Our contractors spray urethane foam insulation from vans and trailers, drawing isocyanate and polyol resin from two drums.
We need an air-powered two-component proportioning sprayer with pump, heater, heated hose and gun, as one machine.

1. Ratio: 1:1 by volume within 2%. The liquids stay apart until they are in the gun, even if one side loses pressure.
2. Output: at least 10 L/min in total and at least 90 bar at stall, on 6.9 bar compressed air. The gun must still open fully at 5.5 bar.
3. Safety: if a drum runs empty, or warm liquid expands in a closed line, pressure must limit itself to 140 bar. Metal walls that hold liquid need a factor of 1.5 on yield at the highest normal pressure.
4. Heat: raise both liquids by 25 °C at 10 L/min and keep them warm to the gun. Sites supply 208 to 240 V single phase; draw no more than 50 A.
5. Reach: the gun works up to 18 m from the machine.
6. Gun: trigger pull no more than 35 N at mid-trigger. Mixed foam must clear from the gun at each release, without solvent.
7. Space: 800 x 500 mm of floor and 1250 mm of height, with levers in any position, hoses and cords excluded. It is bolted to the van floor.
8. Mass: no more than 110 kg without the heated hose, lifted by a hoist at one point.
9. Service: an outside leak at a worn pump must be curable on site with a hand tool, with the pump in place.
10. Connections: our air line ends in a 1/2 NPT male thread and our drum lines in 3/4 NPT male threads.
11. Volume and cost: 200 machines a year, works cost under EUR 7,000, and tooling under EUR 20,000 in all.

---

**What the brief fixes**

Each side must deliver 5 L/min. I cap the pumps at 50 cycles/min, so each needs at least 100 mL a cycle. At 6.9 bar, 90 bar of liquid calls for a pressure ratio above 13 on both strokes. Heating 10 L/min by 25 °C takes about 8.3 kW, at roughly 2 kJ per litre and degree.

**Locking the ratio**

1. *One air motor drives both pumps through one yoke.* Two motors would let one side lag when its liquid is thicker. Here both rods make the same stroke, and the pumps are alike.

2. *The pumps hang side by side under the motor.* A pump at each end of a horizontal motor needs about 600 mm each way plus 240 mm of motor, or 1.4 m against the 800 mm allowed. The pump axes lie 36 mm either side of the motor's, so equal pressures balance.

3. *Each pump delivers on both strokes.* A single-acting pump would let the spray fade on every return. With a 38 mm bore and a 27 mm rod, the up stroke displaces 562 mm² and the down stroke 573 mm². Over 101 mm that is 115 mL a cycle, or 11.45 L/min for the pair. A 36 mm bore would give 10.3 L/min, too little margin for leakage and air losses.

**Pressure from 6.9 bar**

4. *The air piston is 150 mm across.* The ratio is 16,423/1,123 = 14.6 going up and 17,671/1,145 = 15.4 going down, so stall is 101 and 106 bar before friction. A 140 mm piston would reach only 87 bar going up.

5. *A sprung trip gear reverses the motor.* Both ports are shut over the middle 3 mm of the spool's 8 mm travel. A spool pushed directly by the piston could stop there. Instead, the piston loads a spring at each end of its stroke while two sprung balls hold the spool; the spring then throws it across. Reversals are 101 mm apart and the hard stops 107 mm.

6. *Motor base and head are aluminium.* They hold about 5 L of metal; in iron they would add some 22 kg and break the mass limit. The base is sand-cast A356. Sawn from a block it would start at 26 kg, mostly chips, and a die-casting tool would use up the tooling budget.

7. *Four C45 tie rods and a 12 mm steel plate take the pump reaction.* At 12.2 kN each rod sees 3.05 kN/72 mm² = 42 MPa at its thread relief. Across the pump holes the plate sees (6.10 kN x 49.5 mm - 4.06 kN x 30.3 mm)/(124 x 12²/6 mm³) = 60 MPa nominal, reversed each cycle. Neither sum covers fatigue at the rods' threads and the plate's tapped holes; that must be worked out, and the plate or rods thickened if they fall short.

**Holding the liquids, and letting go**

8. *Pump bodies are stainless: 316 for the cylinders, 303 for the housings.* The thinnest wall is 1.8 mm, at the cylinder's lower thread relief. At 106 bar it sees 10.6 x 19.9/1.8 = 117 MPa, against a yield of about 205 MPa.

9. *Four V-packings seal each rod under a screwed nut.* The nut can take up 4 mm from outside with a hook spanner. Its cup holds oil, which keeps the isocyanate on the rod from meeting damp air.

10. *Each side has a relief valve set to 125 bar.* With one drum empty, the whole motor force would put 12.2 kN/573 mm² = 213 bar on the other side. The valves sit on the filter heads, with no shutoff between them and the heater or hose, so they also release expanding liquid.

**Heat within 50 A**

11. *Each liquid has its own extruded aluminium block with a 5 kW cartridge element.* An immersed element would put about 17 W/cm² straight into thick liquid; the block spreads it over four 11 mm passages. Static mixers in them should give about 110 W/K a block, an estimate still to be tested. Then 4.2 kW needs the block some 38 °C above the liquid.

12. *The hose is 15.2 m of main bundle and a 4.6 m whip.* Both fluid hoses, the gun's air hose and heat tape share one insulation. The tapes take 620 and 190 W, so the total is 10.8 kW, or 45 A at 240 V.

**A gun that empties itself**

13. *Air opens the gun; the finger only moves a poppet.* Air on at most 8 mm of poppet gives 35 N and its spring 9 N at mid-trigger. Through the trigger that is 44 x 41/66 = 27 N.

14. *A 2.9 mm needle fills the mixing bore when shut.* Drawn back 13 mm, it uncovers two opposed 1.5 mm ports, and the liquids meet there. On release it shuts the ports and pushes the mixed foam out, while air leaving the cylinder blows past the tip. A separate mixing chamber would need a solvent flush. Check valves in the gun stop crossover.

15. *The gun piston is 28 mm across.* At 5.5 bar it pulls 566 mm² x 0.55 = 311 N against about 190 N of spring, which leaves 120 N for friction.

**Making 200 a year**

- Stand: sawn 50 x 3 mm steel tube and laser-cut, folded 3 mm plate, welded and powder-coated. Closed tubes have 4 or 5 mm vents, as air heated in welding would otherwise blow through the last seam.
- Heater cabinet and shroud: laser-cut, folded sheet, with holes clear of the bends.
- Motor base, yoke and gun body: sand-cast with draft, and with stock on the faces to be machined. The motor bore is honed and hard-anodised.
- Rods, cylinders, housings, spool and filters: turned, with thread reliefs. Pump rods and needle are ground.
- Heater blocks: one extruded section, sawn, drilled and plugged.
- Shield: spun from 1050 aluminium, open towards its rim.
- Bought: valves, regulator, gauges, fittings, hoses, seals, elements and electrical controls. Bought parts carry the NPT threads, so made parts need only parallel pipe ports.

**Putting it together**

1. Weld and coat the stand.
2. Build the motor with its adapter plate, coupler, yoke and tie rods. Lower it through the shelf opening and bolt it down.
3. Build both pumps on the tie plate at the bench, lift the plate on to the tie rods, and nut the pump rods to the yoke.
4. Fit the intake strainers and valves.
5. Build and wire the heater, then bolt it to the posts' web.
6. Add the filters, relief valves and air controls.
7. Connect the hoses, build the gun, and leak-test.

**Check against the brief**

The model below doesn't have the changes asked for under 1, 3, 4 and 8 yet, nor the spring change asked for at the end, and all of them must be in before it is released.

1. Ratio: swept volumes are equal by design; 0.1 mm on one bore shifts its volume by 0.5%. Valve leakage and crossover are to be tested. With like hose ends the two liquids could be cross-connected by mistake, so from the filters to the gun the isocyanate hoses have R1/4 threads and the resin hoses R3/8, which takes a second set of fittings. The air hose has R1/4 ends too, so it can still be crossed with an isocyanate hose, and 101 bar could burst it, as it is made for 20. Its ends must get R1/8 threads, with a bushing, a coupling and a gun air coupler to match. The two pump hoses stay on the machine and are alike; only red and blue tape, on them and on the ports they fit, can keep a repairer from crossing them, and it must still be added. The feed valves need it too, as both drum lines end in 3/4 NPT.
2. Output: 11.45 L/min swept, but only near full air pressure; expect about a tenth less at 5.5 bar. Stall is 101 bar on the weaker stroke, before friction. Both, and gun opening at 5.5 bar, are to be tested.
3. Safety: the wall factor is met, at 1.7. Relief opens at 125 bar; its rise at full flow is to be tested against 140 bar. The limit is missed in the small volume between the gun's check valves and its needle, which has no relief: trapped liquid gains roughly 10 bar per degree, so 4 °C takes it from 101 to 141 bar. Each side of the gun needs a small relief valve set to 125 bar that lets off away from the hand. Its place, its passage through the nozzle housing and its outlet have to be worked out, and it will make the gun bulkier.
4. Heat: about 30 °C at 240 V by calculation, to be tested. Missed at 208 V, where 7.5 kW gives about 22 °C. Each element must be rated 6 kW at 240 V, so that the pair gives 9.0 kW and 27 °C at 208 V, with a power controller that holds each to 5 kW, and so the machine to 45 A, at 240 V. Where the controller sits, how it sheds its heat and how it is wired have to be worked out. The 27 °C leaves only 8% for element tolerance and heat loss, so it is to be tested at 208 V. Current met with the present 5 kW elements, at 45 A; the 6 kW pair and the tapes would draw 53 A without the controller. Hose warmth is to be tested.
5. Reach: met, 19.8 m of hose.
6. Gun: 27 N calculated, before friction; pull and self-clearing are to be tested.
7. Space: met, 707 x 433 x 1130 mm with levers swung out. Four 11 mm holes through the rails take the floor bolts.
8. Mass: met, 96 kg including gun and a short length of hose. A level lift is missed: the machine hangs from one M16 eye, but the heater sits to one side, so it will tilt; by how much is to be tested. The eye must move over the centre of gravity, on a bracket whose place and strength have to be worked out.
9. Service: met for the rod packings. Taking out a complete pump means lowering both with their plate.
10. Connections: met; the air inlet has a female 1/2 NPT thread and each feed valve a female 3/4 NPT.
11. Cost: not costed. Before release the works cost must be added up against EUR 7,000, and the three casting patterns, extrusion die and spinning chuck against EUR 20,000. Identical pumps, sand castings, one heater section and standard fittings serve it.

One more open point, then a trade-off I accept:

- The trip balls need grease; dry balls with every spring tolerance against them could stall the motor. The trip spring must become stiffer or the detent springs softer, by an amount to be worked out for dry balls.
- The thermostats sense the blocks, not the liquid, and hose heat follows an ambient sensor. Liquid temperature must be read at the thermometers.

design.py (build123d, millimetres) builds the pieces and their assembly, and ends with product, the parts list, where each made piece names the folder of its shop programs. Part 1 of 4:

FILE: design.py
"""Air-powered 1:1 urethane foam sprayer: stand, air motor, two pumps, heater, filters, heated hose and gun."""
import functools
from math import cos, hypot, radians, sin, tan
from types import SimpleNamespace as Feature

from build123d import *


X, Y, Z, ORIGIN = Vector(1, 0, 0), Vector(0, 1, 0), Vector(0, 0, 1), Vector(0, 0, 0)
CUT, BOTH = Mode.SUBTRACT, (-1, 1)

M2_5, M3, M4, M5, M6, M8, M10 = (2.5, 0.45), (3, 0.5), (4, 0.7), (5, 0.8), (6, 1), (8, 1.25), (10, 1.5)
M12, M14, M16 = (12, 1.75), (14, 2), (16, 2)
M8F, M12F, M14F, M22F, M43F, M45F = (8, 1), (12, 0.75), (14, 1), (22, 1), (43, 1), (45, 1)
M12X, M16X, M18X, M20X, M22X, M30X, M32X, M40X = ((d, 1.5) for d in (12, 16, 18, 20, 22, 30, 32, 40))
NPT12, NPT34 = (21.3, 1.81), (26.7, 1.81)  # the air and chemical inlets: 1/2 and 3/4 NPT
BSP18, BSP14, BSP38, BSP12 = (9.73, 0.907), (13.16, 1.337), (16.66, 1.337), (20.96, 1.814)
PIPE_DRILLS = {BSP18: 8.6, BSP14: 11.5, BSP38: 15, BSP12: 18.75}
PIPE_IN = {BSP18: 7, BSP14: 9, BSP38: 10, BSP12: 13, NPT12: 9, NPT34: 9}  # how far a fitting screws in
PIPE_TAP = {BSP18: 7.5, BSP14: 11, BSP38: 11.5, BSP12: 15}  # the longest useful thread of ISO 7-1
AIR_BAR, FLUID_BAR, RELIEF_BAR = 6.9, 105, 125

# Stand
TUBE, TUBE_WALL, TUBE_R, CAP_T, SLEEVE_D, SLEEVE_WALL = 50, 3, 4, 6, 20, 3.5
RAIL_X, RAIL_L, RAIL_Y, POST_X, CROSS_X = -60, 612, 125, -164, -300
PLATE_T, SHELF_Z, SHELF_END, GUSSET_LOW, LIP_H = 3, 675, 120, 430, 20
STAND_Y, POST_BACK, WEB_X = RAIL_Y + TUBE / 2, POST_X - TUBE / 2, POST_X + TUBE / 2
FOOT_BOLT_Z, FOOT_LEG, LEG, LEG_WALL, LEG_R, LEG_X, SPACER_D, WASHER_T = 97, 60, 30, 2, 3, -17, 25, 3
MOTOR_BOLTS = [(i * 79, j * 100) for i in BOTH for j in BOTH]

# Air motor
STROKE_DOWN, STROKE_UP, MOTOR_BORE, MOTOR_ROD_D, ROD_PLAY = 84.5, 22.5, 150, 40, 0.14
ADAPTER, ADAPTER_T, BASE_FLANGE, BASE_D, BASE_H, FLOOR_T, BUSH_D = 235, 15, 8, 197, 177, 26, 50
BASE_Z, WALL_R, EXHAUST_Z, DRAFT = SHELF_Z + ADAPTER_T, 85, 40, 1.2
BASE_SCREWS = [(i * 80, j * 35) for i in BOTH for j in BOTH]
HEAD_Z, HEAD_D, HEAD_H, HEAD_SPIGOT, HEAD_BOSS, INLET_Y = BASE_Z + BASE_H, 210, 62, 8, 14, -66
SPOOL_BORE, LAND_D, LAND_W, SPOOL_D, SPOOL_L, STEM_D, STEM_L, VALVE_TRAVEL = 25, 24.96, 6, 18, 98, 8, 17, 8
PORT_LOW, PORT_AIR, PORT_HIGH, DETENT_Z, DETENT_R, DETENT_SEAT = 25.5, 37.5, 49.5, 90, 11.25, 32
LANDS = [(z - (VALVE_TRAVEL + LAND_W) / 2, z - (VALVE_TRAVEL - LAND_W) / 2) for z in (PORT_LOW, PORT_HIGH)]
PISTON_Z, PISTON_HUB, PISTON_H, TRIP_NUT_H = BASE_Z + FLOOR_T + STROKE_DOWN, 18, 32, 18
ROD_NECK, ROD_TIP, TRIP_ROOF, SEAL_Z, BAND_Z, BAND_D, BAND_W = 14, 31, 14, 18.3, 26.8, 147, 5.4
TRIP_ROD_D, TRIP_TAIL_D, TRIP_WASHER_T, TRIP_PACK = 8, 6, 2, 40
TRIP_UP, TRIP_DOWN = STROKE_UP - 9, STROKE_DOWN - 11.5  # the strokes at which the piston meets the trip spring
TRIP_TOP = PISTON_Z + PISTON_HUB + TRIP_ROOF - TRIP_DOWN - VALVE_TRAVEL
TRIP_LOW, TRIP_ROD_L = TRIP_TOP - TRIP_PACK, HEAD_Z - STEM_L - TRIP_TOP
THROW_UP, THROW_DOWN = TRIP_UP + 6, TRIP_DOWN + 8.5  # and those at which it throws the spool
SHIELD_Z, SHIELD_D, SHIELD_H, SHIELD_T, FLANGE_T, COLLAR_H, EYE_HOLE, LUG_X = 1058, 228, 210, 1.5, 8, 10, 17, 38
TOWER_Z, TOWER_D, FLANGE_Z = HEAD_Z + HEAD_H, 80, SHIELD_Z - SHIELD_T - FLANGE_T
EIGHT = [(cos(radians(22.5 + 45 * k)), sin(radians(22.5 + 45 * k))) for k in range(8)]
HEAD_SCREWS, SHIELD_SCREWS = ([(r * c, r * s) for c, s in EIGHT] for r in (WALL_R, 54))

# Drive
TIE_L, TIE_D, TIE_PLATE_T, TIE_PLATE_X, TIE_PLATE_Y = 305, 16, 12, 125, 230
TIE_Z, TIES = SHELF_Z - TIE_L, [(i * 49.5, j * 49.5) for i in BOTH for j in BOTH]
YOKE_Z, YOKE_H, YOKE_SEAT, YOKE_PAD, COUPLER_L, EXTENSION_L, STUD_IN = 518, 64, 10, 12, 61, 37, 28
COUPLER_Z = YOKE_Z + YOKE_H + 1
MOTOR_ROD_Z = COUPLER_Z + COUPLER_L

# Pumps: 115 mL a cycle each, over the 101 mm between reversals
PUMP_Y, PUMP_BORE, ROD_D, ROD_L, ROD_Z, COTTER_Z = 36, 38, 27, 156, 309, 485
HOUSING_Z, LUG_T, LUG_R, OUTLET_DROP, THROAT_DROP, CYLINDER_DROP = TIE_Z - TIE_PLATE_T, 8, 9, 39, 28, 52
LUGS = [(35 * cos(radians(a)), 35 * sin(radians(a))) for a in (-90, 30, 150)]
GLAND_H, VEE_H, VEE_RISE, VEES, STACK_H, BEARING_L = 2, 2.5, 2, 4, 16, 28
CYLINDER_L, INTAKE_Z, INTAKE_L, INTAKE_SEAT, INTAKE_PORT, INTAKE_PIN, INTAKE_BALL = 146, 132, 45, 20.5, 15, 41.5, 20
CYLINDER_Z = HOUSING_Z - CYLINDER_DROP - CYLINDER_L
CAGE_L, SEAT_FLANGE, SEAT_L, PISTON_PIN, PISTON_BALL, PIN_D, PIN_HOLE = 42, 4, 10, 28.2, 16, 4, 3.97
CAGE_SHOULDER, CAGE_STUD, SEAT_HUB = 31, 11, 2
CAGE_Z, THROAT_Z = ROD_Z - CAGE_L, HOUSING_Z - THROAT_DROP
INTAKE_BALL_Z = INTAKE_Z + INTAKE_SEAT + (INTAKE_BALL**2 - INTAKE_PORT**2) ** 0.5 / 2
PISTON_BALL_Z = CAGE_Z + SEAT_L + (PISTON_BALL**2 - 11**2) ** 0.5 / 2
FEED_Z, STRAINER_X, FEED_VALVE_X, HOSE_Y = 76, 27, 190, 80

# Air controls
AIR_X, AIR_Y, MANIFOLD_Z, MANIFOLD_AF, MANIFOLD_T, MANIFOLD_SCREW, STAGGER = -68.5, -175, 643, 55, 50, 26, 10
REGULATOR_Z, REGULATOR_HALF, AIR_VALVE_Z, AIR_GAUGE_Y, AIR_ELBOW_Z, TOP_ELBOW_Z = 738, 33, 796, -215, 752, 1088

# Heater: its sizes count from the back lower edge of the control box
LEAN = 3.3
HEATER = Pos(-177, 0, 688) * Rot(0, LEAN, 0)
SHEET_T, SHROUD_T, PANEL_T = 2, 1.5, 3
BOX_D, BOX_H, BOX_Y, SHROUD_L, SHROUD_Y, BACK_Y, FLOOR_RIM = 133, 175, 145, 604, 62, 60.3, 30
JUNCTION_X, JUNCTION_D, JUNCTION_H, JUNCTION_Y = -84, 104, 41, 80
MOUNT_D, MOUNT_LOW, MOUNT_Y, MOUNT_LIP, LIP_TOP = 28, -200, 60, 92, 68
MOUNT_EDGE = Vector(MOUNT_D - 2 * PLATE_T, 0, LIP_TOP), Vector(2 * PLATE_T, 0, BOX_H)
MOUNT_BOLT_Y, MOUNT_BOLT_Z = 76, (-58, -183)
BLOCK_W, BLOCK_L, BLOCK_X, BLOCK_Y, BLOCK_TOP, BLOCK_HALF, MIXER_L = 124, 520, -64, 26, -40, 24, 499
PASSAGE_X, INNER_X, PASSAGE_Y, PASSAGE_D, ELEMENT_Y, ELEMENT_D, RETURN_Z, PORT_Z = 42, 20, 6, 11, -11, 19, -500, -73
PASSAGES = [s * x for s in BOTH for x in (INNER_X, PASSAGE_X)]
BLOCK_SCREW_Y, BLOCK_SCREW_Z, ELEMENT_SCREW, CUT_OUTS, BULB_AT = 17, (-130, -500), (0, 5), [(s * 31, 17) for s in BOTH], (0, 17)
SHROUD_SCREWS = [(-11, -23), (-11, -473), (-11, -586), (-123, -586)]
COVER_SCREWS = [(-102, BOX_H + 9), (-41, BOX_H + 20)]
# Panels, dials and breakers as (y, z)
PANEL_Z, PANEL_H, PANEL_RIM = BOX_H / 2, 159, 12
HEATER_PANEL, HOSE_PANEL = (-54, 168), (86, 104)  # middle, width
DIALS, BREAKERS, DIAL_EAR, BREAKER_EAR = [(-92, 42), (-18, 42), (70, 80)], [(-80, 115), (-30, 115), (108, 80)], 14, 22
SLOT_W, SLOT_L, SLOT_R, TAPE_GLAND, SUPPLY_GLAND = 30, 90, 12, (-105, 100), (-40, 55)
TERMINALS, EARTH_STUD, SENSOR_AT, PLUG_Y, PLUG_Z = (-99, 15), (-50, 55), (-66, 120), -40, BOX_H + 21
TRIM_FROM, TRIM_L, TRIM_WALL, TRIM_GRIP = 20, 50, 1.5, 5
WIRE_BEND, STIFF_BEND = 3.5, 5.5  # radii in diameters: plain cable; screened cable and capillary tube
# Each breaker's feeds have a lane in the slot: across, aside from their terminals, and the two heights where they turn off
LANES = [(-7, -7, (156, 148)), (-1, 0, (152, 144)), (4, 7, (145, 152))]

# Filters and hoses
FILTER_X, FILTER_Y, FILTER_D, FILTER_SKIRT, FILTER_ROOF, SCREEN_TOP = -347, 92, 48, 31, 13, 11
BOWL_L, BOWL_FLOOR, SCREEN_L, SUPPORT_L, DRAIN_Z, RELIEF_OUT = 119, 104, 100, 97.7, 444, 19
HEATER_IN, HEATER_OUT = ((HEATER * Pos(BLOCK_X + s * PASSAGE_X, 0, PORT_Z)).position for s in (1, -1))
HOSE_D, AIR_HOSE_D, TAPE_D, HOSE_APART, AIR_ASIDE, TAPE_ON, TAPE_ASIDE, CRIMP, SPLAY = 12, 9, 4, 6.2, 9.5, 5.1, 12, 13, 35
BUNDLE_D, BUNDLE_BORE, BUNDLE_BEND, BUNDLE_X, BUNDLE_TOP, RISE_X, TAPER_L = 45, 29, 125, -405, 490, -661, 14
LOOP_Z, WHIP_Z, WHIP_END = 23, 1461.5, -427  # the loop lies on the floor; both hoses are drawn short
JOINT_LOW, JOINT_HIGH, JOINT_GAP, TAPE_X = 867, 1146, (995, 1007), -611
JOINT_FLUID, JOINT_AIR, COUPLING_L, AIR_COUPLING_L = [(-643, 1002), (-663, 978)], (-682, 995), 34, 22

# Gun: its sizes count from the back of the body, on the needle's axis
GUN = Pos(-279.5, 0, 1491)
GUN_HALF, GUN_L, GUN_BORE, GUN_BORE_L, GUN_PISTON_X, NEEDLE_TRAVEL, SPRING_POCKET = 17.5, 103, 28, 40, 26, 13, 8
NEEDLE_D, NEEDLE_X, NEEDLE_L, NOZZLE_X, JET_X, BARREL_X, BARREL_Z, BARREL_HALF = 2.9, 59, 69, 109, 116, 116, -4, 47
HOUSING_END, HOUSING_LOW, HOUSING_TOP, HOUSING_HALF, HOUSING_SCREW, CHECK_Y, DOWEL = 127, -16, 17, 16, (11, 12), 23, (107, 12)
CHECK_FLOOR, CHECK_THREAD, CHECK_NOSE, RIM_D, RIM_W = 12, 8, 2.5, 34, 3
NOZZLE_FLANGE, TAPER_D, TIP_D, SEAT_TAPER_L, TAKE_UP, KEY_X, KEY_D, KEY_FLOOR = 3, 10, 7, 8.5, 0.5, 111, 2, 5.2
CLEAN_Z, CLEAN_X, CLEAN_RISE, CLEAN_FALL = 12.3, 107, 4.6, 21.4  # the clean-off air: its height at the joint, its screw, its slopes
GUN_HOSE_Y, GUN_HOSE_Z, GUN_BLOCK_X, GUN_BLOCK_LOW, GUN_BLOCK_HALF, GUARD_X, GUARD_SLOT = 34, -26, 87, -37, 44, 104, (8, 9)
PIVOT, TRIGGER_HALF, FORK_W, FORK_Z, TRIGGER_BACK, TRIGGER_ANGLE = (58.5, 10.7), 10, 15, -12, 62.5, 5.6
TRIGGER_SLACK, SAFETY_TRAVEL, SHUTOFF_TRAVEL = 6.6, 7.5, 2.5  # the trigger hangs free, so that the poppet always seats
SHUTOFF_D, SHUTOFF_IN, SHUTOFF_HEAD, SHUTOFF_STOP, SHUTOFF_RING, SHUTOFF_SOCKET = 5, 7.5, 3, 2, 3.65, 2
CAP_MOUTH = 16  # a 60 degree countersink leads the check cap's seal in
CAP_CONE = CAP_MOUTH / 2 / tan(radians(30))
POPPET_Z, POPPET_X, SAFETY_X, SAFETY_Z, GRIP_LEAN, GUARD_SCREW = -30, 29, 46.2, -63, 15, 16
SAFETY_D, SAFETY_L, SAFETY_HALF, SAFETY_PIN, SAFETY_NECK, SAFETY_RING, ROD_LEAD = 8, 15.5, 7, 3, 5.5, 13.65, 0.8
SAFETY_PIN_Z = SAFETY_Z + (SAFETY_NECK + KEY_D) / 2 + 0.1
GRIP_END = Vector(7.7, 0, -116.6)
GRIP_UP, GRIP_AHEAD = (v.rotate(Axis.Y, GRIP_LEAN) for v in (Z, X))
GUN_TOP, PASSAGE_AT, GUN_DRAFT, CAST_STOCK = 24.5, 38.6, 2, 2

# ---------------------------------------------------------------- Features

FEATURES, _open = {}, []


def piece(make):
    """Builds a piece once, and keeps the list of its machined features."""
    @functools.cache
    def build(*sizes):
        _open.clear()
        part = make(*sizes)
        FEATURES[part] = list(_open)
        return part
    return build


def note(kind, **sizes):
    _open.append(Feature(kind=kind, **sizes))


def features(part, kind):
    return [f for f in FEATURES.get(part, []) if f.kind == kind]


def facing(at, along, x=None):
    return Location(Plane(at, x_dir=x, z_dir=along))


def outline(points, on=Plane.XY):
    """A face through (u, v) corners; a third number rounds that corner."""
    with BuildSketch(mode=Mode.PRIVATE) as face:
        with BuildLine():
            Polyline([p[:2] for p in points], close=True)
        make_face()
        for u, v, r in (p for p in points if len(p) == 3):
            fillet(face.vertices().sort_by_distance((u, v, 0))[0], r)
    flat = face.face()
    return on * (flat if flat.normal_at().Z > 0 else -flat)


def rod(d, start, end, on=Location(), mode=Mode.ADD):
    add(on * Pos(0, 0, min(start, end)) * Solid.make_cylinder(d / 2, abs(end - start)), mode=mode)


def block(xs, ys, zs, mode=Mode.ADD):
    add(Pos(min(xs), min(ys), min(zs)) * Solid.make_box(*(max(v) - min(v) for v in (xs, ys, zs))), mode=mode)


def spun(points):
    """A solid of revolution through (d, z) corners."""
    return Solid.revolve(outline([(d / 2, *rest) for d, *rest in points], Plane.XZ), 360, Axis.Z)


def turned(outside, inside=(), edge=0.5):
    """Revolves (d, z) corners, both lists from below. Square edges are broken; a third number is a radius, 0 for sharp."""
    inside = inside or [(0, outside[0][1]), (0, outside[-1][1])]
    below = [(0, outside[0][1])] * (inside[0][1] > outside[0][1])
    above = [(0, outside[-1][1])] * (inside[-1][1] < outside[-1][1])
    ring = [(d / 2, *rest) for d, *rest in [*below, *outside, *above, *inside[::-1]]]
    corners = []
    for before, p, after in zip(ring[-1:] + ring, ring, ring[1:] + ring[:1]):
        a, b = Vector(p[:2]) - Vector(before[:2]), Vector(after[:2]) - Vector(p[:2])
        size = min(edge, a.length / 2.5, b.length / 2.5)
        if len(p) == 2 and p[0] and edge and a.normalized().cross(b.normalized()).Z > 0.99:
            corners += [tuple(Vector(p) + v.normalized() * size)[:2] for v in (-a, b)]
        else:
            corners.append(p if p[-1] else p[:2])
    face = outline(corners, Plane.XZ)
    revolve(face, Axis.Z)
    note("turned", face=face)


def groove(d, start, end, to, flank=0):
    """A groove with its floor at d, cut from the diameter `to`."""
    add(spun([(d, start), (d, end), (to, end + flank), (to, start - flank)]), mode=CUT)
    note("groove", d=d, start=start, end=end, inside=d > to, to=to, flank=flank)


def thread(size, tip, end, male=True, relief=True):
    """A thread cut on the lathe, from its mouth to the relief at its end."""
    d, pitch = size
    if relief:
        wide = 2 * pitch if male else 2.5 if pitch > 1 else 1.6
        ends = sorted((end, end + wide * (1 if tip > end else -1)))
        groove(d - 1.4 * pitch, *ends, d + 0.1) if male else groove(d + 0.4, *ends, d - 1.2 * pitch)
    note("thread", d=d, pitch=pitch, male=male, start=Z * tip, end=Z * end, lathe=True, relief=relief)


def hole(at, along, d, depth, flat=False, ream=False, sink=0, tap=None, tap_depth=0):
    on = facing(at, along)
    add(on * spun([(0, -1), (d, -1), (d, depth), (0, depth + (0 if flat else 0.3 * d))]), mode=CUT)
    if sink:
        add(on * spun([(0, -1), (sink + 2, -1), (0, sink / 2)]), mode=CUT)
    note("hole", at=Vector(at), along=Vector(along), d=d, depth=depth, flat=flat, ream=ream, sink=sink, tap=tap, tap_depth=tap_depth)


def tapped(at, along, size, length, depth=None, flat=False):
    d, pitch = size
    core = PIPE_DRILLS.get(size, round(d - pitch, 2))
    hole(at, along, core, depth or round(length + 2.5 * pitch, 1), flat=flat or core > 25, tap=size, tap_depth=length)
    rod(d, -1, length, facing(at, along), CUT)
    note("thread", d=d, pitch=pitch, male=False, start=Vector(at), end=Vector(at) + Vector(along) * length, lathe=False)


def pipe_port(at, along, size, depth=None):
    tapped(at, along, size, PIPE_TAP[size], depth)


def flats(af, start, end, d, count=2, first=90):
    """Spanner flats on a round of diameter d."""
    for k in range(count):
        add(Rot(0, 0, first + 360 * k / count) * Pos(af / 2, -d, start) * Solid.make_box(d, 2 * d, end - start), mode=CUT)
    note("flats", af=af, start=start, end=end, d=d, count=count, first=first)


def hexagon(af, start, end, on=Location()):
    low, high = sorted((start, end))
    corner, edge = af / cos(radians(30)) + 0.02, 0.045 * af
    with BuildSketch(Plane.XY.offset(low), mode=Mode.PRIVATE) as six:
        RegularPolygon(af / 2, 6, major_radius=False)
    crown = spun([(0, low), (af - 0.1, low), (corner, low + edge), (corner, high - edge), (af - 0.1, high), (0, high)])
    add(on * (Solid.extrude(six.sketch.face(), Z * (high - low)) & crown))


def folded(points, t, on, start, end):
    """Sheet folded along its outer corners, with an inner radius of one thickness; it lies left of the line."""
    p = [Vector(c) for c in points]
    ways = [(b - a).normalized() for a, b in zip(p, p[1:])]
    lefts = [Z.cross(w) * t for w in ways]
    turns = [a.cross(b).Z > 0 for a, b in zip(ways, ways[1:])]
    near = [points[0], *((*c, 2 * t if left else t) for c, left in zip(points[1:], turns)), points[-1]]
    far = [(*tuple(c + a + b)[:2], t if left else 2 * t) for c, a, b, left in zip(p[1:], lefts, lefts[1:], turns)]
    far = [tuple(p[0] + lefts[0])[:2], *far, tuple(p[-1] + lefts[-1])[:2]]
    extrude(outline(near + far[::-1], on.offset(start)), end - start, dir=on.z_dir)


def through(points, on, mode=CUT):
    """Cuts an outline right through, or keeps only what lies inside it."""
    extrude(outline(points, on.offset(-400)), 800, dir=on.z_dir, mode=mode)


def window(u, v, w, h, r):
    return [(u + i * w / 2, v + j * h / 2, r) for i, j in ((-1, -1), (1, -1), (1, 1), (-1, 1))]


def pierce(d, places, on=Plane.XY, start=-400, end=400):
    for place in places:
        rod(d, start, end, Location(on) * Pos(*place), CUT)


def drafted(points, half):
    """A side outline that narrows both ways from the parting."""
    side = extrude(outline(points, Plane.XZ), half, taper=GUN_DRAFT, mode=Mode.PRIVATE)
    add([side, side.mirror(Plane.XZ)])


def box_tube(w, wall, r, start, end):
    extrude(outline(window(0, 0, w, w, r), Plane.XY.offset(start)), end - start)
    extrude(outline(window(0, 0, w - 2 * wall, w - 2 * wall, r - wall), Plane.XY.offset(start)), end - start, mode=CUT)


def mitre(z):
    split(bisect_by=Plane((0, 0, z), z_dir=Z.rotate(Axis.Y, -LEAN)), keep=Keep.BOTTOM)


# ---------------------------------------------------------------- Stand

def mount_point(y, z):
    return (HEATER * Pos(MOUNT_D, y, z)).position


def spacer_length(z):
    return (WEB_X - mount_point(0, z).X) / cos(radians(LEAN))

LEG_L = ((HEATER * Pos(LEG_X, 0, -SHROUD_L)).position.Z - TUBE - PLATE_T) / cos(radians(LEAN))
CROSS_L, POST_L = 2 * RAIL_Y - TUBE, SHELF_Z - PLATE_T - TUBE


@piece
def make_rail():
    with BuildPart() as rail:
        box_tube(TUBE, TUBE_WALL, TUBE_R, -RAIL_L / 2, RAIL_L / 2)
        for s in BOTH:  # floor anchors
            hole((TUBE / 2, 0, s * (RAIL_L / 2 - 30)), -X, 11, TUBE + 1)
    return rail.part


@piece
def make_cross_tube():
    with BuildPart() as tube:
        box_tube(TUBE, TUBE_WALL, TUBE_R, -CROSS_L / 2, CROSS_L / 2)
        hole((0, -TUBE / 2, 0), Y, 5, TUBE_WALL + 1)
    return tube.part


@piece
def make_post():
    with BuildPart() as post:
        box_tube(TUBE, TUBE_WALL, TUBE_R, 0, POST_L)
        hole((TUBE / 2, 0, FOOT_BOLT_Z - TUBE), -X, SLEEVE_D + 0.25, TUBE + 1)
        hole((TUBE / 2, 0, 12), -X, 5, TUBE_WALL + 1)  # vent
    return post.part


@piece
def make_post_sleeve():  # keeps the bolt from crushing the post
    return make_ring(SLEEVE_D, SLEEVE_D - 2 * SLEEVE_WALL, TUBE)

@piece
def make_rail_cap():
    with BuildPart() as cap:
        extrude(outline(window(0, 0, TUBE, TUBE, TUBE_R)), CAP_T)
    return cap.part


@piece
def make_shelf_web():
    with BuildPart() as web:
        block((0, PLATE_T), (PLATE_T - STAND_Y, STAND_Y - PLATE_T), (GUSSET_LOW - SHELF_Z, -PLATE_T))
        pierce(12, [(s * MOUNT_BOLT_Y, mount_point(0, z).Z - SHELF_Z - 1) for s in BOTH for z in MOUNT_BOLT_Z], Plane.YZ)
    return web.part


@piece
def make_gusset():
    reach, low = SHELF_END - WEB_X, GUSSET_LOW - SHELF_Z
    with BuildPart() as gusset:
        extrude(outline([(0, low), (PLATE_T, low), (reach, -LIP_H), (reach, -2 * PLATE_T), (reach - PLATE_T, -PLATE_T), (0, -PLATE_T)], Plane.XZ), PLATE_T)
        pierce(6.6, [(AIR_X - WEB_X + s * MANIFOLD_SCREW, MANIFOLD_Z - SHELF_Z) for s in BOTH], Plane.XZ)
    return gusset.part


@piece
def make_shelf_top():
    lip = SHELF_END + PLATE_T
    with BuildPart() as top:
        folded([(lip, -LIP_H), (lip, 0), (POST_BACK, 0)], PLATE_T, Plane.XZ, -STAND_Y, STAND_Y)
        through(window(WEB_X - TUBE, 0, 2 * TUBE, CROSS_L, 3), Plane.XY)
        through(window(0, 0, 196, 144, 10), Plane.XY)
        pierce(11.5, MOTOR_BOLTS)
    return top.part


@piece
def make_heater_foot():
    with BuildPart() as foot:
        folded([(-FOOT_LEG, 0), (0, 0), (0, FOOT_LEG)], PLATE_T, Plane.XZ, -STAND_Y, STAND_Y)
        pierce(13.5, [(s * RAIL_Y, FOOT_BOLT_Z - TUBE) for s in BOTH], Plane.YZ)
    return foot.part


@piece
def make_heater_leg():
    with BuildPart() as leg:
        box_tube(LEG, LEG_WALL, LEG_R, 0, LEG_L + 2)
        mitre(LEG_L)
        hole((LEG / 2, 0, LEG_L / 2), -X, 4, 3)  # vent
    return leg.part


@piece
def make_spacer(length):
    with BuildPart() as spacer:
        rod(SPACER_D, 0, length + 1)
        mitre(length)
        hole(ORIGIN, Z, 11, length + 2)
    return spacer.part


# ---------------------------------------------------------------- Air motor

@functools.cache
def motor_casting(stock):
    """The base as cast, with 1.2 degrees of draft on the barrel"""
    slope, top = tan(radians(DRAFT)), BASE_H + stock
    with BuildPart() as casting:
        extrude(outline(window(0, 0, ADAPTER, ADAPTER, 15), Plane.XY.offset(-CAST_STOCK)), BASE_FLANGE + CAST_STOCK, taper=DRAFT)
        add(spun([(0, 1), (BASE_D + 9, 1), (BASE_D + 8, BASE_FLANGE), (BASE_D, BASE_FLANGE, 3), (BASE_D - 2 * slope * (top - BASE_FLANGE), top), (0, top)]))
        for reach, side in ((117, [(-26, 1), (26, 1), (24.6, EXHAUST_Z + 25, 24), (-24.6, EXHAUST_Z + 25, 24)]),
                            (115, [(5.5, 50), (23.5, 50), (10, 88, 1), (6.5, 88, 1)]),
                            (115, [(-5.5, 50), (-23.5, 50), (-10, 88, 1), (-6.5, 88, 1)])):
            plan = outline([(-reach, 0), (reach, 0), (reach - 100 * slope, 100), (100 * slope - reach, 100)], Plane.YZ.offset(-30))
            add(Solid.extrude(outline(side, Plane.XZ.offset(-120)), -240 * Y) & Solid.extrude(plan, 60 * X))
        add(spun([(0, FLOOR_T + 2), (MOTOR_BORE - 12, FLOOR_T + 2, 5), (MOTOR_BORE - 5, top), (0, top)]), mode=CUT)
        if not stock:
            split(bisect_by=Plane.XY)
    return casting.part


@piece
def make_motor_base():
    with BuildPart() as base:
        add(motor_casting(0))
        add(spun([(0, -1), (BUSH_D, -1), (BUSH_D, FLOOR_T), (MOTOR_BORE, FLOOR_T), (MOTOR_BORE, BASE_H - 3),
                  (MOTOR_BORE + 2, BASE_H), (0, BASE_H)]), mode=CUT)
        for x, y in HEAD_SCREWS:
            tapped((x, y, BASE_H), -Z, M10, 21)
        for s, foot in ((1, FLOOR_T + 7), (-1, EXHAUST_Z)):  # air to the lower chamber, and exhaust
            hole((0, s * WALL_R, BASE_H), -Z, 15.5, 1.15, flat=True)
            hole((0, s * WALL_R, BASE_H), -Z, 12, BASE_H - foot)
        tapped((0, 116.5, FLOOR_T + 7), -Y, BSP14, 12, 44)
        hole((0, -116.5, EXHAUST_Z), Y, 37, 34, flat=True)
        for x, y in BASE_SCREWS:
            tapped((x, y, 0), Z, M10, 28)
        for x, y in MOTOR_BOLTS:
            hole((x, y, 0), Z, 11, BASE_FLANGE + 1)
    return base.part


@piece
def make_rod_bush():
    with BuildPart() as bush:
        turned([(BUSH_D + 0.07, 0), (BUSH_D + 0.07, FLOOR_T)], [(MOTOR_ROD_D, 0), (MOTOR_ROD_D, FLOOR_T)])
        groove(45, 11.2, 14.8, MOTOR_ROD_D)
    return bush.part


@piece
def make_motor_rod():
    shoulder, d = PISTON_Z - MOTOR_ROD_Z, MOTOR_ROD_D - ROD_PLAY
    top, step = shoulder + ROD_TIP, PISTON_Z + ROD_TIP - TRIP_LOW + TRIP_UP
    with BuildPart() as shaft:
        turned([(20, -20), (20, 0), (37, 0), (37, ROD_NECK), (d, ROD_NECK + 5), (d, shoulder), (23.95, shoulder), (23.95, shoulder + 16),
                (22, shoulder + 16), (22, top)])
        thread(M20X, -20, 0)
        thread(M22X, top, shoulder + 16)
        groove(20.8, shoulder + 6.8, shoulder + 9.2, 23.95)
        hole((0, 0, top), -Z, 13, step, flat=True)  # its floor lifts the trip spring
        hole((0, 0, top), -Z, 11, step + 15)
        flats(32, 0, ROD_NECK - 2, 37)
    return shaft.part


@piece
def make_air_piston():
    """Only its O-ring and its guide band touch the bore."""
    d = MOTOR_BORE - 0.8
    with BuildPart() as piston:
        turned([(70, 0), (70, 12), (d, 12), (d, PISTON_H)], [(24, 0), (24, PISTON_HUB), (60, PISTON_HUB), (60, PISTON_H)])
        groove(141.3, SEAL_Z - 2.9, SEAL_Z + 2.9, d)
        groove(BAND_D, BAND_Z - BAND_W / 2 - 0.1, BAND_Z + BAND_W / 2 + 0.1, d)
    return piston.part


@piece
def make_trip_nut():
    with BuildPart() as nut:
        turned([(35, 0), (35, TRIP_NUT_H)], [(22, 0), (22, TRIP_ROOF), (0, TRIP_ROOF)])
        thread(M22X, 0, TRIP_ROOF, male=False)
        hole((0, 0, TRIP_NUT_H), -Z, TRIP_ROD_D + 0.6, 5)
        flats(30, 6, TRIP_NUT_H, 35, count=6)
    return nut.part


@piece
def make_trip_rod():
    """A shoulder screw in its lower end holds the trip spring, preloaded between two washers."""
    with BuildPart() as trip:
        turned([(TRIP_ROD_D, 0), (TRIP_ROD_D, TRIP_ROD_L), (5, TRIP_ROD_L), (5, TRIP_ROD_L + 10)], edge=0.3)
        tapped(ORIGIN, Z, M5, 11)
        thread(M5, TRIP_ROD_L + 10, TRIP_ROD_L)
        flats(7, TRIP_ROD_L - 6, TRIP_ROD_L, TRIP_ROD_D)
    return trip.part


@piece
def make_trip_washer():
    with BuildPart() as washer:
        turned([(12.6, 0, 0), (12.6, TRIP_WASHER_T)], edge=0.3)
        hole((0, 0, TRIP_WASHER_T), -Z, TRIP_TAIL_D + 0.3, TRIP_WASHER_T + 1)
    return washer.part


@piece
def make_spool():
    """The detents hold it, with both ports open, until the trip spring pushes with 90 N upward or 120 N downward, and throws it over their crest."""
    stem, (low, high) = STEM_D - 0.12, LANDS
    with BuildPart() as spool:
        turned([(stem, -STEM_L), (stem, 0), (SPOOL_D, 0), (SPOOL_D, low[0]), (LAND_D, low[0], 0), (LAND_D, high[1], 0),
                (SPOOL_D, high[1]), (SPOOL_D, SPOOL_L)])
        groove(SPOOL_D, low[1], high[0], LAND_D)
        for z in (DETENT_Z, DETENT_Z - VALVE_TRAVEL):
            groove(SPOOL_D - 3.75, z - 1, z + 1, SPOOL_D, flank=3)
        hole((0, 0, SPOOL_L), -Z, 10, 88)  # the upper chamber exhausts down the spool
        tapped((0, 0, -STEM_L), Z, M5, 12)
        for z in (12, high[1] + 6):
            hole((0, SPOOL_D / 2, z), -Y, 8, SPOOL_D + 1)
    return spool.part


@piece
def make_motor_head():
    top, rim, spigot = HEAD_H + HEAD_BOSS, HEAD_D / 2, MOTOR_BORE - 0.1
    with BuildPart() as head:
        turned([(spigot, -HEAD_SPIGOT), (spigot, 0), (HEAD_D, 0), (HEAD_D, HEAD_H), (40, HEAD_H), (40, top)],
               [(STEM_D, -HEAD_SPIGOT), (STEM_D, 0, 0), (SPOOL_BORE, 0), (SPOOL_BORE, top)])
        thread(M40X, top, HEAD_H)
        groove(145.1, -5.7, -2.3, spigot)
        groove(10.35, -4.95, -3.05, STEM_D)
        for z in (PORT_LOW, PORT_HIGH):
            groove(39, z - 1.5, z + 1.5, SPOOL_BORE)
        for way, z, depth in ((-Y, 11, 95), (Y, PORT_LOW, 88), (-Y, PORT_AIR, 95), (X, PORT_HIGH, 88)):
            tapped(way * rim + Z * z, -way, BSP14, 12, depth)
        hole((0, -WALL_R, 0), Z, 10, 11)
        hole((0, WALL_R, 0), Z, 10, PORT_LOW)
        hole((45, 0, -HEAD_SPIGOT), Z, 10, PORT_HIGH + HEAD_SPIGOT)
        pipe_port((0, INLET_Y, HEAD_H), -Z, BSP12, 25)
        for x, y in HEAD_SCREWS:
            hole((x, y, HEAD_H), -Z, 11, HEAD_H + 1)
    return head.part


@piece
def make_detent_tower():
    top, roof = FLANGE_Z - TOWER_Z, SPOOL_L + VALVE_TRAVEL - HEAD_H
    with BuildPart() as tower:
        turned([(TOWER_D, 0), (TOWER_D, top)], [(40, 0), (40, 16), (19, 16), (19, roof), (0, roof)])
        thread(M40X, 0, 16, male=False)
        tapped((0, 0, top), -Z, M16, 24)
        for s in BOTH:
            tapped((s * TOWER_D / 2, 0, DETENT_Z - HEAD_H), -s * X, M10, 12, TOWER_D / 2 - 7)
    return tower.part


@piece
def make_shield_flange():
    with BuildPart() as flange:
        rod(138, 0, FLANGE_T)
        pierce(EYE_HOLE, [(0, 0)])
        through(window(0, INLET_Y - 12, 24, 48, 11.5), Plane.XY)
        for x, y in SHIELD_SCREWS:
            tapped((x, y, FLANGE_T), -Z, M6, FLANGE_T + 2)
        tapped((LUG_X, 0, FLANGE_T), -Z, M5, FLANGE_T + 2)
    return flange.part


def shield_skin(inset):
    r = SHIELD_D / 2 - inset
    return [(0, -inset), (r - 16 + inset / 7, -inset, 32 - inset), (r, -109, 900), (r, -SHIELD_H)]


@piece
def make_shield():
    with BuildPart() as shield:
        revolve(outline(shield_skin(0) + shield_skin(SHIELD_T)[::-1], Plane.XZ), Axis.Z)
        pierce(EYE_HOLE, [(0, 0)])
        for x, y in SHIELD_SCREWS:
            hole((x, y, 0), -Z, 6.6, 3)
        hole((LUG_X, 0, 0), -Z, 5.5, 3)
        hole((0, INLET_Y, 0), -Z, 24, 5)
    return shield.part


@piece
def make_eye_collar():
    with BuildPart() as collar:
        turned([(57, 0), (57, COLLAR_H, 4)], [(EYE_HOLE, 0), (EYE_HOLE, COLLAR_H)])
    return collar.part


# ---------------------------------------------------------------- Drive

@piece
def make_adapter_plate():
    with BuildPart() as plate:
        extrude(outline(window(0, 0, ADAPTER, ADAPTER, 15)), ADAPTER_T)
        pierce(44, [(0, 0)])
        for x, y in MOTOR_BOLTS + BASE_SCREWS:
            hole((x, y, ADAPTER_T), -Z, 11, ADAPTER_T + 1)
        for x, y in TIES:
            tapped((x, y, ADAPTER_T), -Z, M12, ADAPTER_T + 4)
    return plate.part


@piece
def make_tie_rod():
    with BuildPart() as tie:
        turned([(12, -31), (12, 0), (TIE_D, 0), (TIE_D, TIE_L), (12, TIE_L), (12, TIE_L + 14)])
        thread(M12, -31, -7, relief=False)
        thread(M12, TIE_L + 14, TIE_L)
        flats(14, 10, 27, TIE_D, first=0)
    return tie.part


@piece
def make_tie_plate():
    """It bends both ways at each cycle, so it is wide beyond the pumps and their holes are bored."""
    with BuildPart() as plate:
        extrude(outline(window(0, 0, TIE_PLATE_X, TIE_PLATE_Y, 10)), TIE_PLATE_T)
        for s in BOTH:
            hole((0, s * PUMP_Y, TIE_PLATE_T), -Z, 45, TIE_PLATE_T + 1, flat=True, ream=True)
            for x, y in LUGS:
                tapped((x, s * (PUMP_Y - y), TIE_PLATE_T), -Z, M8, TIE_PLATE_T + 3)
        for x, y in TIES:
            hole((x, y, TIE_PLATE_T), -Z, 12.5, TIE_PLATE_T + 1)
    return plate.part


@piece
def make_coupler():
    with BuildPart() as coupler:
        turned([(20, -24), (20, 0), (32, 0), (32, COUPLER_L)])
        thread(M20X, -24, 0)
        tapped((0, 0, COUPLER_L), -Z, M20X, 23)
        flats(27, COUPLER_L - 15, COUPLER_L, 32)
    return coupler.part


@functools.cache
def yoke_casting(stock):
    with BuildPart() as casting:
        extrude(outline(window(0, 0, 46, 104, 14), Plane.XY.offset(-CAST_STOCK)), YOKE_PAD + CAST_STOCK, taper=2)
        loft([outline(window(0, 0, 44, 78, 13), Plane.XY.offset(YOKE_PAD)),
              outline(window(0, 0, 30, 32, 13), Plane.XY.offset(YOKE_H + CAST_STOCK))], ruled=True)
        for s in BOTH:
            add(Pos(0, s * PUMP_Y, YOKE_PAD) * spun([(0, 0), (32, 0, 3), (37, YOKE_H), (0, YOKE_H)]), mode=CUT)
        if not stock:
            block((-60, 60), (-60, 60), (0, YOKE_H), Mode.INTERSECT)
    return casting.part


@piece
def make_yoke():
    with BuildPart() as yoke:
        add(yoke_casting(0))
        tapped((0, 0, YOKE_H), -Z, M20X, 27)
        for s in BOTH:
            hole((0, s * PUMP_Y, YOKE_PAD), -Z, 26, CAST_STOCK, flat=True)
            hole((0, s * PUMP_Y, YOKE_PAD), -Z, 14.5, YOKE_PAD + 1)
    return yoke.part


@piece
def make_rod_extension():
    top = EXTENSION_L + 30
    with BuildPart() as extension:
        turned([(22, 0), (22, EXTENSION_L), (14, EXTENSION_L), (14, top)])
        thread(M14, top, EXTENSION_L + 5, relief=False)
        tapped(ORIGIN, Z, M16X, STUD_IN - 3, STUD_IN, flat=True)
        hole(ORIGIN, Z, 16.25, 9, flat=True)
        flats(19, STUD_IN, EXTENSION_L, 22, first=0)
        hole((11, 0, COTTER_Z - YOKE_Z + EXTENSION_L), -X, 3.5, 23)
    return extension.part


# ---------------------------------------------------------------- Pumps

@piece
def make_pump_rod():
    """Its stud is tightened on the floor of the extension and then drilled through it for the cotter; the two stay a pair."""
    neck, tip = ROD_L + 12, YOKE_Z - EXTENSION_L + STUD_IN - ROD_Z
    with BuildPart() as shaft:
        turned([(18, -CAGE_STUD), (18, 0), (ROD_D, 0), (ROD_D, ROD_L - 4), (25, ROD_L), (25, neck), (16, neck, 1), (16, tip - 5), (13, tip - 5), (13, tip)])
        thread(M18X, -CAGE_STUD, 0)
        thread(M16X, tip - 5, neck + 12, relief=False)
        flats(22, ROD_L + 1, neck, 25, count=6)
        hole((8, 0, COTTER_Z - ROD_Z), -X, 3.5, 17)
    return shaft.part


def lug_outline():
    reach = 1 + 2 * LUG_R / hypot(*LUGS[0])
    return outline([(x * reach, y * reach, LUG_R) for x, y in LUGS])


@piece
def make_outlet_housing():
    seat, low = -CYLINDER_DROP, -CYLINDER_DROP - 10
    with BuildPart() as housing:
        turned([(52, low), (52, -LUG_T), (90, -LUG_T, 0), (90, 0, 0)],
               [(45, low), (45, seat), (42, seat, 0), (42, seat + 1.15), (32, seat + 1.15), (32, -THROAT_DROP),
                (PUMP_BORE, -THROAT_DROP), (PUMP_BORE, -12, 0), (40, -12), (40, 0)])
        groove(47, -21, -LUG_T, 52.1)
        thread(M45F, low, seat, male=False)
        thread(M40X, 0, -12, male=False)
        extrude(Face(Wire.make_circle(50), [lug_outline().outer_wire()]), LUG_T, dir=-Z, mode=CUT)
        for x, y in LUGS:
            hole((x, y, 0), -Z, 8.5, LUG_T + 1)
        tapped((0, -26, -OUTLET_DROP), Y, BSP38, 15.5, 18)
    return housing.part


@piece
def make_packing_nut():
    """It takes up 4 mm of the packing."""
    with BuildPart() as nut:
        turned([(37.8, 0), (37.8, 4), (40, 4), (40, 16), (43, 16), (43, 31), (59, 31, 4), (59, 62)],
               [(30, 0), (30, BEARING_L), (27.6, BEARING_L), (27.6, 34), (54, 34, 2), (54, 62)], edge=0.4)
        thread(M40X, 4, 16)
        for s in BOTH:  # for a hook spanner, above the oil
            hole((s * 29.5, 0, 56), -s * X, 5, 4)
    return nut.part


@piece
def make_sleeve_bearing():
    with BuildPart() as sleeve:
        turned([(29.96, 0), (29.96, BEARING_L)], [(ROD_D + 0.1, 0), (ROD_D + 0.1, BEARING_L)], edge=0.4)
    return sleeve.part


VEE_MIDDLE, VEE_OUTER = (ROD_D + PUMP_BORE) / 2, PUMP_BORE - 0.02


@piece
def make_male_gland():
    with BuildPart() as gland:
        turned([(VEE_OUTER - 0.1, 0), (VEE_OUTER - 0.1, GLAND_H)], [(ROD_D + 0.1, 0), (ROD_D + 0.1, GLAND_H), (VEE_MIDDLE, GLAND_H + VEE_RISE)], edge=0)
    return gland.part


@piece
def make_vee(thick, ridge):
    """A ring of a 27 x 38 V-packing set; the female gland has no ridge."""
    with BuildPart() as ring:
        add(spun([(ROD_D, 0), (VEE_MIDDLE, VEE_RISE), (VEE_OUTER, 0), (VEE_OUTER, thick), (VEE_MIDDLE, thick + ridge), (ROD_D, thick)]))
        if not ridge:
            chamfer(ring.edges().filter_by(GeomType.CIRCLE).group_by(Axis.Z)[-1].sort_by(SortBy.RADIUS)[0], 0.4)
    return ring.part


@piece
def make_pump_cylinder():
    with BuildPart() as cylinder:
        turned([(43, 0), (43, 17), (45, 17), (45, CYLINDER_L)],  # both mouths lead the seals in at 15 degrees
               [(PUMP_BORE + 0.8, 0), (PUMP_BORE, 1.5), (PUMP_BORE, CYLINDER_L - 1.5), (PUMP_BORE + 0.8, CYLINDER_L)])
        thread(M43F, 0, 17)
        thread(M45F, CYLINDER_L, CYLINDER_L - 11)
    return cylinder.part

@piece
def make_piston_cage():
    """Its shoulder backs the male gland, and enters the outlet housing at the top of the stroke."""
    d, mouth, socket = ROD_D - 0.02, SEAT_HUB + TAKE_UP, CAGE_L - CAGE_STUD
    with BuildPart() as cage:
        turned([(d, mouth), (d, STACK_H), (CAGE_SHOULDER, STACK_H), (CAGE_SHOULDER, STACK_H + 3), (d, STACK_H + 3), (d, CAGE_L)],
               [(22, mouth), (22, 13), (20, 13, 0), (20, socket), (18, socket), (18, CAGE_L)])
        thread(M22F, mouth, 13, male=False)
        thread(M18X, CAGE_L, socket, male=False, relief=False)
        hole((d / 2, 0, 25), -X, 9, d + 1)
        hole((0, d / 2, PISTON_PIN), -Y, PIN_HOLE, d + 1, ream=True)
    return cage.part


@piece
def make_piston_seat():
    """Its hub stiffens the flange that carries the packings, and is tightened on the cage's mouth as they settle."""
    d = ROD_D - 0.02
    with BuildPart() as seat:
        turned([(37.4, -SEAT_FLANGE), (37.4, 0), (d, 0), (d, SEAT_HUB), (22, SEAT_HUB), (22, SEAT_L)], [(11, -SEAT_FLANGE), (11, SEAT_L, 0)])
        thread(M22F, SEAT_L, SEAT_HUB)
        flats(32, -SEAT_FLANGE, -1.5, 37.4)
    return seat.part

@piece
def make_intake_housing():
    shoulder, spigot = CYLINDER_Z - INTAKE_Z, PUMP_BORE - 0.1
    with BuildPart() as housing:
        turned([(28.5, 0), (28.5, 9), (41, 9), (41, shoulder), (spigot, shoulder), (spigot, INTAKE_L)],
               [(INTAKE_PORT, 0), (INTAKE_PORT, INTAKE_SEAT, 0), (INTAKE_BALL + 4, INTAKE_SEAT), (INTAKE_BALL + 4, INTAKE_L)])
        groove(34, shoulder + 2.8, shoulder + 5.7, spigot)
        pipe_port(ORIGIN, Z, BSP12, 17.8)
        hole((0, spigot / 2, INTAKE_PIN), -Y, PIN_HOLE, spigot + 1, ream=True)
    return housing.part


@piece
def make_locking_ring():
    with BuildPart() as ring:
        turned([(47.5, 3), (47.5, 44)], [(29, 3), (29, 9), (41.4, 9), (41.4, 25, 0), (43, 25), (43, 44)])
        thread(M43F, 44, 25, male=False)
    return ring.part


# ---------------------------------------------------------------- Air manifold and filters

def port(angle):
    return Vector(cos(radians(angle)), 0, sin(radians(angle)))


def port_mouth(angle):
    """The slanted ports stand forward, so that their threads clear the upright ones."""
    return port(angle) * MANIFOLD_AF / 2 - Y * STAGGER * (angle % 180 != 90)


@piece
def make_air_manifold():
    """The four slanted ports are Rp 3/8, to leave metal round the screws"""
    with BuildPart() as manifold:
        with BuildSketch(Plane.XZ):
            RegularPolygon(MANIFOLD_AF / 2, 6, major_radius=False)
        extrude(amount=MANIFOLD_T / 2, both=True)
        pipe_port(port_mouth(90), -Z, BSP12, 40)
        pipe_port(port_mouth(270), Z, BSP12)
        for angle in (30, 150, 210, 330):
            pipe_port(port_mouth(angle), -port(angle), BSP38, 27)
        for s in BOTH:
            hole((s * MANIFOLD_SCREW, -MANIFOLD_T / 2, 0), Y, 6.4, MANIFOLD_T + 1)
    return manifold.part


@piece
def make_filter_head():
    with BuildPart() as head:
        turned([(FILTER_D, -FILTER_SKIRT), (FILTER_D, 12, 3)],
               [(40, -FILTER_SKIRT), (40, -20), (36, -20), (36, -FILTER_ROOF), (0, -FILTER_ROOF)])
        thread(M40X, -FILTER_SKIRT, -20, male=False)
        pipe_port((0, 0, 12), -Z, BSP18, 9.5)
        hole((0, 0, 12), -Z, 8, 13 + FILTER_ROOF)
        for way in (X, Y):  # the inlet and the relief valve open ahead of the screen
            hole(way * 13 - Z * FILTER_ROOF, Z, 5, 9)
        for s in BOTH:
            pipe_port((s * FILTER_D / 2, 0, 0), -s * X, BSP38, 13.7)
        pipe_port((0, FILTER_D / 2, 0), -Y, BSP14, 13.7)
        hole((-FILTER_D / 2, 0, 0), X, 7, FILTER_D / 2 - 1)
        hole((0, 0, -FILTER_ROOF), Z, 18.25, FILTER_ROOF - SCREEN_TOP, flat=True)
    return head.part


@piece
def make_filter_bowl():
    with BuildPart() as bowl:
        turned([(FILTER_D, -BOWL_L, 3), (FILTER_D, 0), (40, 0), (40, 10.5), (35.9, 10.5), (35.9, 17.5)],
               [(0, 3 - BOWL_FLOOR), (28, 3 - BOWL_FLOOR), (28, 17.5)])
        hole((0, 0, 3 - BOWL_FLOOR), -Z, 18.25, 3, flat=True)
        thread(M40X, 10.5, 0)
        groove(32.7, 13, 15.8, 35.9)
        pipe_port((0, 0, -BOWL_L), Z, BSP14, BOWL_L - BOWL_FLOOR + 1)
    return bowl.part


def support_section():
    return [tuple(Vector(r, side).rotate(Axis.Z, 60 * k))[:2] for k in range(6) for r, side in ((2.5, -0.9), (8, -0.9), (8, 0.9), (2.5, 0.9))]


@piece
def make_screen_support():
    with BuildPart() as support:
        extrude(outline(support_section()), SUPPORT_L)
    return support.part


# ---------------------------------------------------------------- Heater

def wire_slot(x=BLOCK_X, wider=0):
    """The wires pass here, and the elements are drawn up through it"""
    return window(x, 0, SLOT_W + wider, SLOT_L + wider, SLOT_R + wider / 2)


@piece
def make_heater_mount():
    y = MOUNT_Y - PLATE_T
    with BuildPart() as mount:
        folded([(MOUNT_D - PLATE_T, MOUNT_LIP), (MOUNT_D - PLATE_T, MOUNT_Y), (0, MOUNT_Y), (0, -MOUNT_Y),
                (MOUNT_D - PLATE_T, -MOUNT_Y), (MOUNT_D - PLATE_T, -MOUNT_LIP)], PLATE_T, Plane.XY, MOUNT_LOW, BOX_H)
        block((MOUNT_D - 2 * PLATE_T, MOUNT_D), (-MOUNT_LIP, MOUNT_LIP), (LIP_TOP, BOX_H), CUT)
        through([(MOUNT_D, BOX_H), *((p.X, p.Z) for p in MOUNT_EDGE[::-1])], Plane.XZ)
        pierce(11, [(s * MOUNT_BOLT_Y, z) for s in BOTH for z in MOUNT_BOLT_Z], Plane.YZ)
        pierce(6.6, [(s * (BLOCK_Y + BLOCK_SCREW_Y), BLOCK_SCREW_Z[0]) for s in BOTH], Plane.YZ)
    return mount.part


@piece
def make_heater_back():
    with BuildPart() as back:
        folded([(-20, -BACK_Y), (0, -BACK_Y), (0, BACK_Y), (-20, BACK_Y)], SHEET_T, Plane.XY, FLOOR_RIM - SHROUD_L, -SHEET_T)
        through(window(-22, PORT_Z, 22, 24, 6), Plane.XZ)
        pierce(6.6, [(s * (BLOCK_Y + BLOCK_SCREW_Y), z) for s in BOTH for z in BLOCK_SCREW_Z], Plane.YZ)
        pierce(3.3, SHROUD_SCREWS[:2], Plane.XZ)
    return back.part


@piece
def make_heater_top():
    y = SHROUD_Y + 0.2 + SHEET_T
    with BuildPart() as top:
        folded([(y, -11), (y, 0), (-y, 0), (-y, -11)], SHEET_T, Plane.YZ, -BOX_D - 1, 0)
        through(wire_slot(), Plane.XY)
    return top.part


@piece
def make_heater_floor():
    front, gap = SHROUD_T - BOX_D + 2, 2 * SHEET_T + 0.5
    with BuildPart() as floor:
        folded([(-BACK_Y, FLOOR_RIM), (-BACK_Y, 0), (BACK_Y, 0), (BACK_Y, FLOOR_RIM)], SHEET_T, Plane.YZ, front, -gap)
        folded([(-20, 0), (0, 0), (0, FLOOR_RIM)], SHEET_T, Plane.XZ, gap - BACK_Y, BACK_Y - gap)
        pierce(3.3, [(x, z + SHROUD_L) for x, z in SHROUD_SCREWS[2:]], Plane.XZ)
    return floor.part


@piece
def make_shroud():
    front = BLOCK_X - PASSAGE_X - 16
    with BuildPart() as shroud:
        folded([(0, SHROUD_Y), (-BOX_D, SHROUD_Y), (-BOX_D, -SHROUD_Y), (0, -SHROUD_Y)], SHROUD_T, Plane.XY, -SHROUD_L, -4.5)
        through([(1, PORT_Z + 13), (-31, PORT_Z + 13), (-31, PORT_Z + 17), (front, PORT_Z + 17, 14), (front, PORT_Z - 15, 14),
                 (1, PORT_Z - 15)], Plane.XZ)
        pierce(4.8, SHROUD_SCREWS, Plane.XZ)
    return shroud.part


def block_section():
    w, h = BLOCK_W / 2, BLOCK_HALF
    return [(-w, h, 2), (-w, -6, 2), (-16, -6, 3), (-16, -h, 3), (16, -h, 3), (16, -6, 3), (w, -6, 2), (w, h, 2)]


BLOCK_VOIDS = [*((x, PASSAGE_Y, PASSAGE_D) for x in PASSAGES), (0, ELEMENT_Y, ELEMENT_D - 1)]
CROSSINGS = [(-1, PORT_Z - BLOCK_TOP, -INNER_X), (1, PORT_Z - BLOCK_TOP, -INNER_X), (1, RETURN_Z, PASSAGE_X)]  # side, height, reach past the middle


@piece
def make_heater_block():
    """The liquid runs down two passages and back up the other two"""
    with BuildPart() as heater:
        extrude(outline(block_section()), BLOCK_L, dir=-Z)
        for x, y, d in BLOCK_VOIDS:
            pierce(d, [(x, y)], start=-BLOCK_L)
        for z, way in ((0, -Z), (-BLOCK_L, Z)):
            hole((0, ELEMENT_Y, z), way, ELEMENT_D, BLOCK_L / 2 + 2, ream=True)
            for x in PASSAGES:
                pipe_port((x, PASSAGE_Y, z), way, BSP14)
        for s in BOTH:
            pipe_port((s * PASSAGE_X, BLOCK_HALF, PORT_Z - BLOCK_TOP), -Y, BSP38, 15)
            for z in BLOCK_SCREW_Z:
                tapped((s * BLOCK_W / 2, BLOCK_SCREW_Y, z - BLOCK_TOP), -s * X, M6, 12)
        for s, z, reach in CROSSINGS:
            tapped((s * BLOCK_W / 2, PASSAGE_Y, z), -s * X, BSP18, 9, BLOCK_W / 2 + reach)
        for x, y in (ELEMENT_SCREW, *CUT_OUTS):
            tapped((x, y, 0), -Z, M4, 9)
        hole((*BULB_AT, 0), -Z, 6, 50)  # the thermostat's bulb
    return heater.part


def panel_screws(middle, width):
    return [(middle + i * (width / 2 - 6), PANEL_Z + j * (PANEL_H / 2 - 6)) for i in BOTH for j in BOTH]


@piece
def make_box_front():
    with BuildPart() as front:
        folded([(0, BOX_Y), (-BOX_D, BOX_Y), (-BOX_D, -BOX_Y), (0, -BOX_Y)], SHEET_T, Plane.XY, 0, BOX_H)
        for middle, width in (HEATER_PANEL, HOSE_PANEL):
            through(window(middle, PANEL_Z, width - 2 * PANEL_RIM, PANEL_H - 2 * PANEL_RIM, 3), Plane.YZ)
        pierce(3.3, [SENSOR_AT], Plane.XZ, end=0)
        pierce(32.4, [SUPPLY_GLAND], Plane.XZ, end=0)
        for y, z in panel_screws(*HEATER_PANEL) + panel_screws(*HOSE_PANEL):
            tapped((-BOX_D, y, z), X, M3, SHEET_T + 1)
    return front.part
